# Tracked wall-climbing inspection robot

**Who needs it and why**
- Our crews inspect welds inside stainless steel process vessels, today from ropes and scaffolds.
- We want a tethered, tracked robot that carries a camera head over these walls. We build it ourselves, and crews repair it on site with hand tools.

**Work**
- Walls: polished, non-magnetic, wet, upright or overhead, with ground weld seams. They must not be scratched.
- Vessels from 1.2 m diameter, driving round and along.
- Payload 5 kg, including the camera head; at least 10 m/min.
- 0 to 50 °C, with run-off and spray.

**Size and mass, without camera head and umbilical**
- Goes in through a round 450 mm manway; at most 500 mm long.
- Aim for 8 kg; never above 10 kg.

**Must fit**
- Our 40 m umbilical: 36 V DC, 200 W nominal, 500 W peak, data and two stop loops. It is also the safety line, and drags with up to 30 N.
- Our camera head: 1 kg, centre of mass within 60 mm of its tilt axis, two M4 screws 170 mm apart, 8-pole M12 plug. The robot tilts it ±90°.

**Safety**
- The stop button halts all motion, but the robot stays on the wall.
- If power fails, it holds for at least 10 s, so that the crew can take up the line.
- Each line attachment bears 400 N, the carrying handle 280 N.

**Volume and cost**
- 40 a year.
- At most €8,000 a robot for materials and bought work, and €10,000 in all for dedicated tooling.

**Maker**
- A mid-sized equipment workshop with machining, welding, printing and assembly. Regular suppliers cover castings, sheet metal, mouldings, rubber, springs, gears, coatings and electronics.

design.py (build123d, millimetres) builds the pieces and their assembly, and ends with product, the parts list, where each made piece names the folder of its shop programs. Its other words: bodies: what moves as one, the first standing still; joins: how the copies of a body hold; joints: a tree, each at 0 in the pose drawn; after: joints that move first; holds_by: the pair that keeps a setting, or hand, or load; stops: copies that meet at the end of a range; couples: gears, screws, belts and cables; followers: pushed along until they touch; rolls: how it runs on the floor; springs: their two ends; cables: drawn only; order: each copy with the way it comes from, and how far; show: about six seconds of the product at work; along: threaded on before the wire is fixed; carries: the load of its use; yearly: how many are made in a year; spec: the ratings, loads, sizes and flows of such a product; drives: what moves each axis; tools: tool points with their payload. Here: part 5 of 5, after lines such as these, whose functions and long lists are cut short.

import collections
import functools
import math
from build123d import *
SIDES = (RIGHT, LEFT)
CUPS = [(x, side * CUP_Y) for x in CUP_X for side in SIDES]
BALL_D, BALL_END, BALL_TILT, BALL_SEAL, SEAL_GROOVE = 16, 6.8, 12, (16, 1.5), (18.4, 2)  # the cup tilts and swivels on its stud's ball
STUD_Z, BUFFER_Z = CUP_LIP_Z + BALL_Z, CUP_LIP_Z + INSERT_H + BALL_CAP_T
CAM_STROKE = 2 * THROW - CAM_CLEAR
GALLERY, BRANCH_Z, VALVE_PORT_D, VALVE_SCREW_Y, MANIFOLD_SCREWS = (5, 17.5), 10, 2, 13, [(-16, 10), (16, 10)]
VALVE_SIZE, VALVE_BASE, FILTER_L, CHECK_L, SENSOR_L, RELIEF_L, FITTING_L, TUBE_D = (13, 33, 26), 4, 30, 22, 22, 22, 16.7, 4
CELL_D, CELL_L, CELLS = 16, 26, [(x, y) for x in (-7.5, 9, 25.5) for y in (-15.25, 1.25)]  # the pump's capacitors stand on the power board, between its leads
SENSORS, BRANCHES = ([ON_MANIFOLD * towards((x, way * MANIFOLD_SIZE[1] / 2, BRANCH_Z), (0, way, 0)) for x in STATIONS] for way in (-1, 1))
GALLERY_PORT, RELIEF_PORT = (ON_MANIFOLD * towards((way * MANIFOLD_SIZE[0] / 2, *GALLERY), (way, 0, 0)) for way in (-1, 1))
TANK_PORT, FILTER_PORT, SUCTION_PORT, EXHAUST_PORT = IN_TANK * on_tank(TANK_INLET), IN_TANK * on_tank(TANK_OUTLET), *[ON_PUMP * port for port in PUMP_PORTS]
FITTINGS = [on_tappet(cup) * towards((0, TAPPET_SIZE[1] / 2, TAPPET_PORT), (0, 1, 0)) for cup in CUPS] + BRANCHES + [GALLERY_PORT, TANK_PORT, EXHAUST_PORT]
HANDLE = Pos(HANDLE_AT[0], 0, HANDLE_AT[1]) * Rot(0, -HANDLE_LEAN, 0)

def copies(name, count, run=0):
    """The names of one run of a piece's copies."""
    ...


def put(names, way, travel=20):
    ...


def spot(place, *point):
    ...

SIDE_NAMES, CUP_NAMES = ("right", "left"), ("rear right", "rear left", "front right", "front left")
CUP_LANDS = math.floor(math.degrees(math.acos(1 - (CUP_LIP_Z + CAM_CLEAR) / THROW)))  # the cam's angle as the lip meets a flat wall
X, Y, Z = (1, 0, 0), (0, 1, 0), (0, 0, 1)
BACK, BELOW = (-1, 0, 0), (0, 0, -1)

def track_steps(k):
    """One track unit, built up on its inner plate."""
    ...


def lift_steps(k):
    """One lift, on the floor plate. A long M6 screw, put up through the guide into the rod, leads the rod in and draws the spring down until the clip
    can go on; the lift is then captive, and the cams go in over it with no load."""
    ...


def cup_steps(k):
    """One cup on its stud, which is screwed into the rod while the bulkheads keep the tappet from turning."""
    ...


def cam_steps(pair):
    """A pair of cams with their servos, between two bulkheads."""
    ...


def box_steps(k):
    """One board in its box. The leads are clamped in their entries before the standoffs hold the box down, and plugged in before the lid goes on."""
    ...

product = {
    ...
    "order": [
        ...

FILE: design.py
        put("@manifold", Z), put(copies("Manifold screw", 2), BELOW), put(copies("Pump buffer", 4), Z),
        {"group": "pump", "steps": [{"put": ["Vacuum pump-1"]}, put("Check valve-1", (0, -1, 0)), put("Push-in fitting-11", Y)]}, put("@pump", Z), put(copies("Pump screw", 4), Z),
        *[step for k in range(4) for step in lift_steps(k)], *cam_steps(0), *cam_steps(1),
        {"put": ["Relief valve-1"], "path": [[5, 0, 0], [0, 43, 0], [-15, 0, 0], [0, 0, 80]]},
        put("Handle spine-1", Z, 30), put(copies("Spine screw", 2), BACK), put(copies("Spine screw", 2, 1), X),
        *[{"group": f"{name} rail", "steps": [{"put": [f"{name.capitalize()} rail-1"]}, put(copies("Shell nut", 2, k), (0, side, 0))]}
          for k, (side, name) in enumerate(zip(SIDES, SIDE_NAMES))],
        put("@right rail", (0, -1, 0)), put("Tail plate-1", Y), put(copies("Rail screw", 10), (0, -1, 0)), put("@left rail", Y), put(copies("Rail screw", 10, 1), Y),
        *[step for k, (side, name) in enumerate(zip(SIDES, SIDE_NAMES)) for step in (
            {"group": f"{name} track", "steps": track_steps(k)}, put(f"@{name} track", (0, side, 0), 110), put(copies("Track bolt", 3, k), (0, -side, 0)),
            put(f"Tether eye-{k + 1}", (0, -side, 0)), put(copies("Eye screw", 2, k), (0, -side, 0)))],
        {"group": "tank", "steps": [{"put": ["Trap tank-1"]}, put(copies("Tank insert", 2), X), put("Drain insert-1", BELOW), put("Drain plug-1", BELOW)]},
        {"put": ["@tank"], "path": [[-12, 0, 0], [0, 0, 160]]}, put(copies("Tank screw", 2), BACK, 45),
        {"put": ["Push-in fitting-10"], "path": [[15, 0, 0], [0, 14, 0], [0, 0, -60]]}, put("Air filter-1", X),
        {"group": "power board", "steps": [{"put": ["Power board-1"]}, put(copies("Pump capacitor", len(CELLS)), Z)]},
        *[step for k in range(4) for step in box_steps(k)],
        {"group": "rear panel", "steps": [
            {"put": ["Rear panel-1"]}, put(copies("Link nut", 2), BACK), put("Umbilical socket-1", X), put("Socket nut-1", BACK), put("Head socket-1", X),
            put("Head socket nut-1", BACK), put("Grommet-1", BACK), put("Video link-1", X), put(copies("Link screw", 2), X)]},
        put("@rear panel", Z, 45), put(copies("Panel screw", 3), Z),
        put(copies("Pan standoff", 8), BELOW), put("Belly pan-1", BELOW, 70), put(copies("Pan washer", 8), BELOW), put(copies("Pan screw", 8), BELOW),
        *[step for k in range(4) for step in cup_steps(k)],
        {"group": "tilt servo", "steps": [
            {"put": ["Tilt servo-1", "Tilt servo output-1"]}, put("Servo bracket-1", BELOW, 30), put(copies("Thread-locked servo screw", 4), (0, -1, 0)),
            put("Servo gear-1", (0, -1, 0)), put(copies("Gear screw", 2), (0, -1, 0))]},
        put("@tilt servo", Z, 30), put(copies("Post screw", 2, 2), BELOW),
        {"group": "camera cradle", "steps": [
            {"put": ["Tilt shaft-1"]}, put("Tilt gear-1", (0, -1, 0), 80), put("Gear set screw-1", Z), put("Tilt hub-1", (0, -1, 0), 30), put("Tilt hub-2", Y, 30),
            put(copies("Hub set screw", 2), BELOW), put(copies("Camera screw", 2), Z), put("Tilt bush-1", (0, -1, 0)), put("Tilt bush-2", Y),
            put("Tilt post-1", (0, -1, 0)), put("Tilt post-2", Y), put("Shaft end washer-1", (0, -1, 0)), put("Shaft end washer-2", Y),
            put("Shaft end screw-1", (0, -1, 0)), put("Shaft end screw-2", Y)]},
        put("@camera cradle", Z, 60), put(copies("Post screw", 4), BELOW),
        put("Shell-1", Z, 150), put(copies("Shell screw", 2), (0, -1, 0)), put(copies("Shell screw", 2, 1), Y), put("Handle-1", Z),
        put(copies("Handle screw", 2), [round(v, 4) for v in HANDLE.z_axis.direction], 45)],
    "show": [
        *[{"move": {f"{name} cam": CUP_LANDS}, "seconds": 0.4} for name in CUP_NAMES],
        {"move": {"right track": 360, "left track": 360}, "seconds": 1.4}, {"move": {"camera tilt": 45}, "seconds": 0.45}, {"move": {"camera tilt": -45}, "seconds": 0.9},
        {"move": {"camera tilt": 0}, "seconds": 0.45}, {"move": {"right track": 0, "left track": 0}, "seconds": 1.4},
        {"move": {f"{name} cam": 0 for name in CUP_NAMES}, "seconds": 0.5}],
    "carries": [{"on": ["Right outer plate-1"], "newtons": 50}],
    "spec": {
        "size": [None, 404, None], "grams": 8000,
        "volts": 36, "watts": 200, "use": "vehicle, wet", "celsius": [0, 50], "ambient": 50,
        # The cams bring the lips 17 mm below the tracks, and the cups tilt to the wall: enough to go round a vessel of 1.2 m, and along one of 2.3 m.
        "work": [{"drive": f"{CUP_NAMES[0]} cam", "by": "motor", "out": f"{CUP_NAMES[0]} lift", "travel": CAM_STROKE, "newtons": 30, "rated": 2500}],  # on the cup, beyond its spring
        "flows": [{"of": "air", "in": list(start), "out": list(spot(port, 0, 0, length - 1)), "bore": VALVE_PORT_D} for start, port, length in (
            ((*CUPS[0], STUD_Z - BALL_END + 1), FITTINGS[0], FITTING_L), (spot(BRANCHES[0], 0, 0, FITTING_L - 1), GALLERY_PORT, FITTING_L),
            (spot(TANK_PORT, 0, 0, FITTING_L - 1), FILTER_PORT, FILTER_L))],
        "loads": [{"on": "Handle-1", "newtons": 280, "way": list(Z)}, {"on": "Tether eye-1", "newtons": 400, "way": [-0.7, 0, 0.7]},
                  {"on": "Tether eye-2", "newtons": 400, "way": [-0.6, -0.5, 0.6]}, {"in": "Trap tank-1", "bar": 0.45}]}}
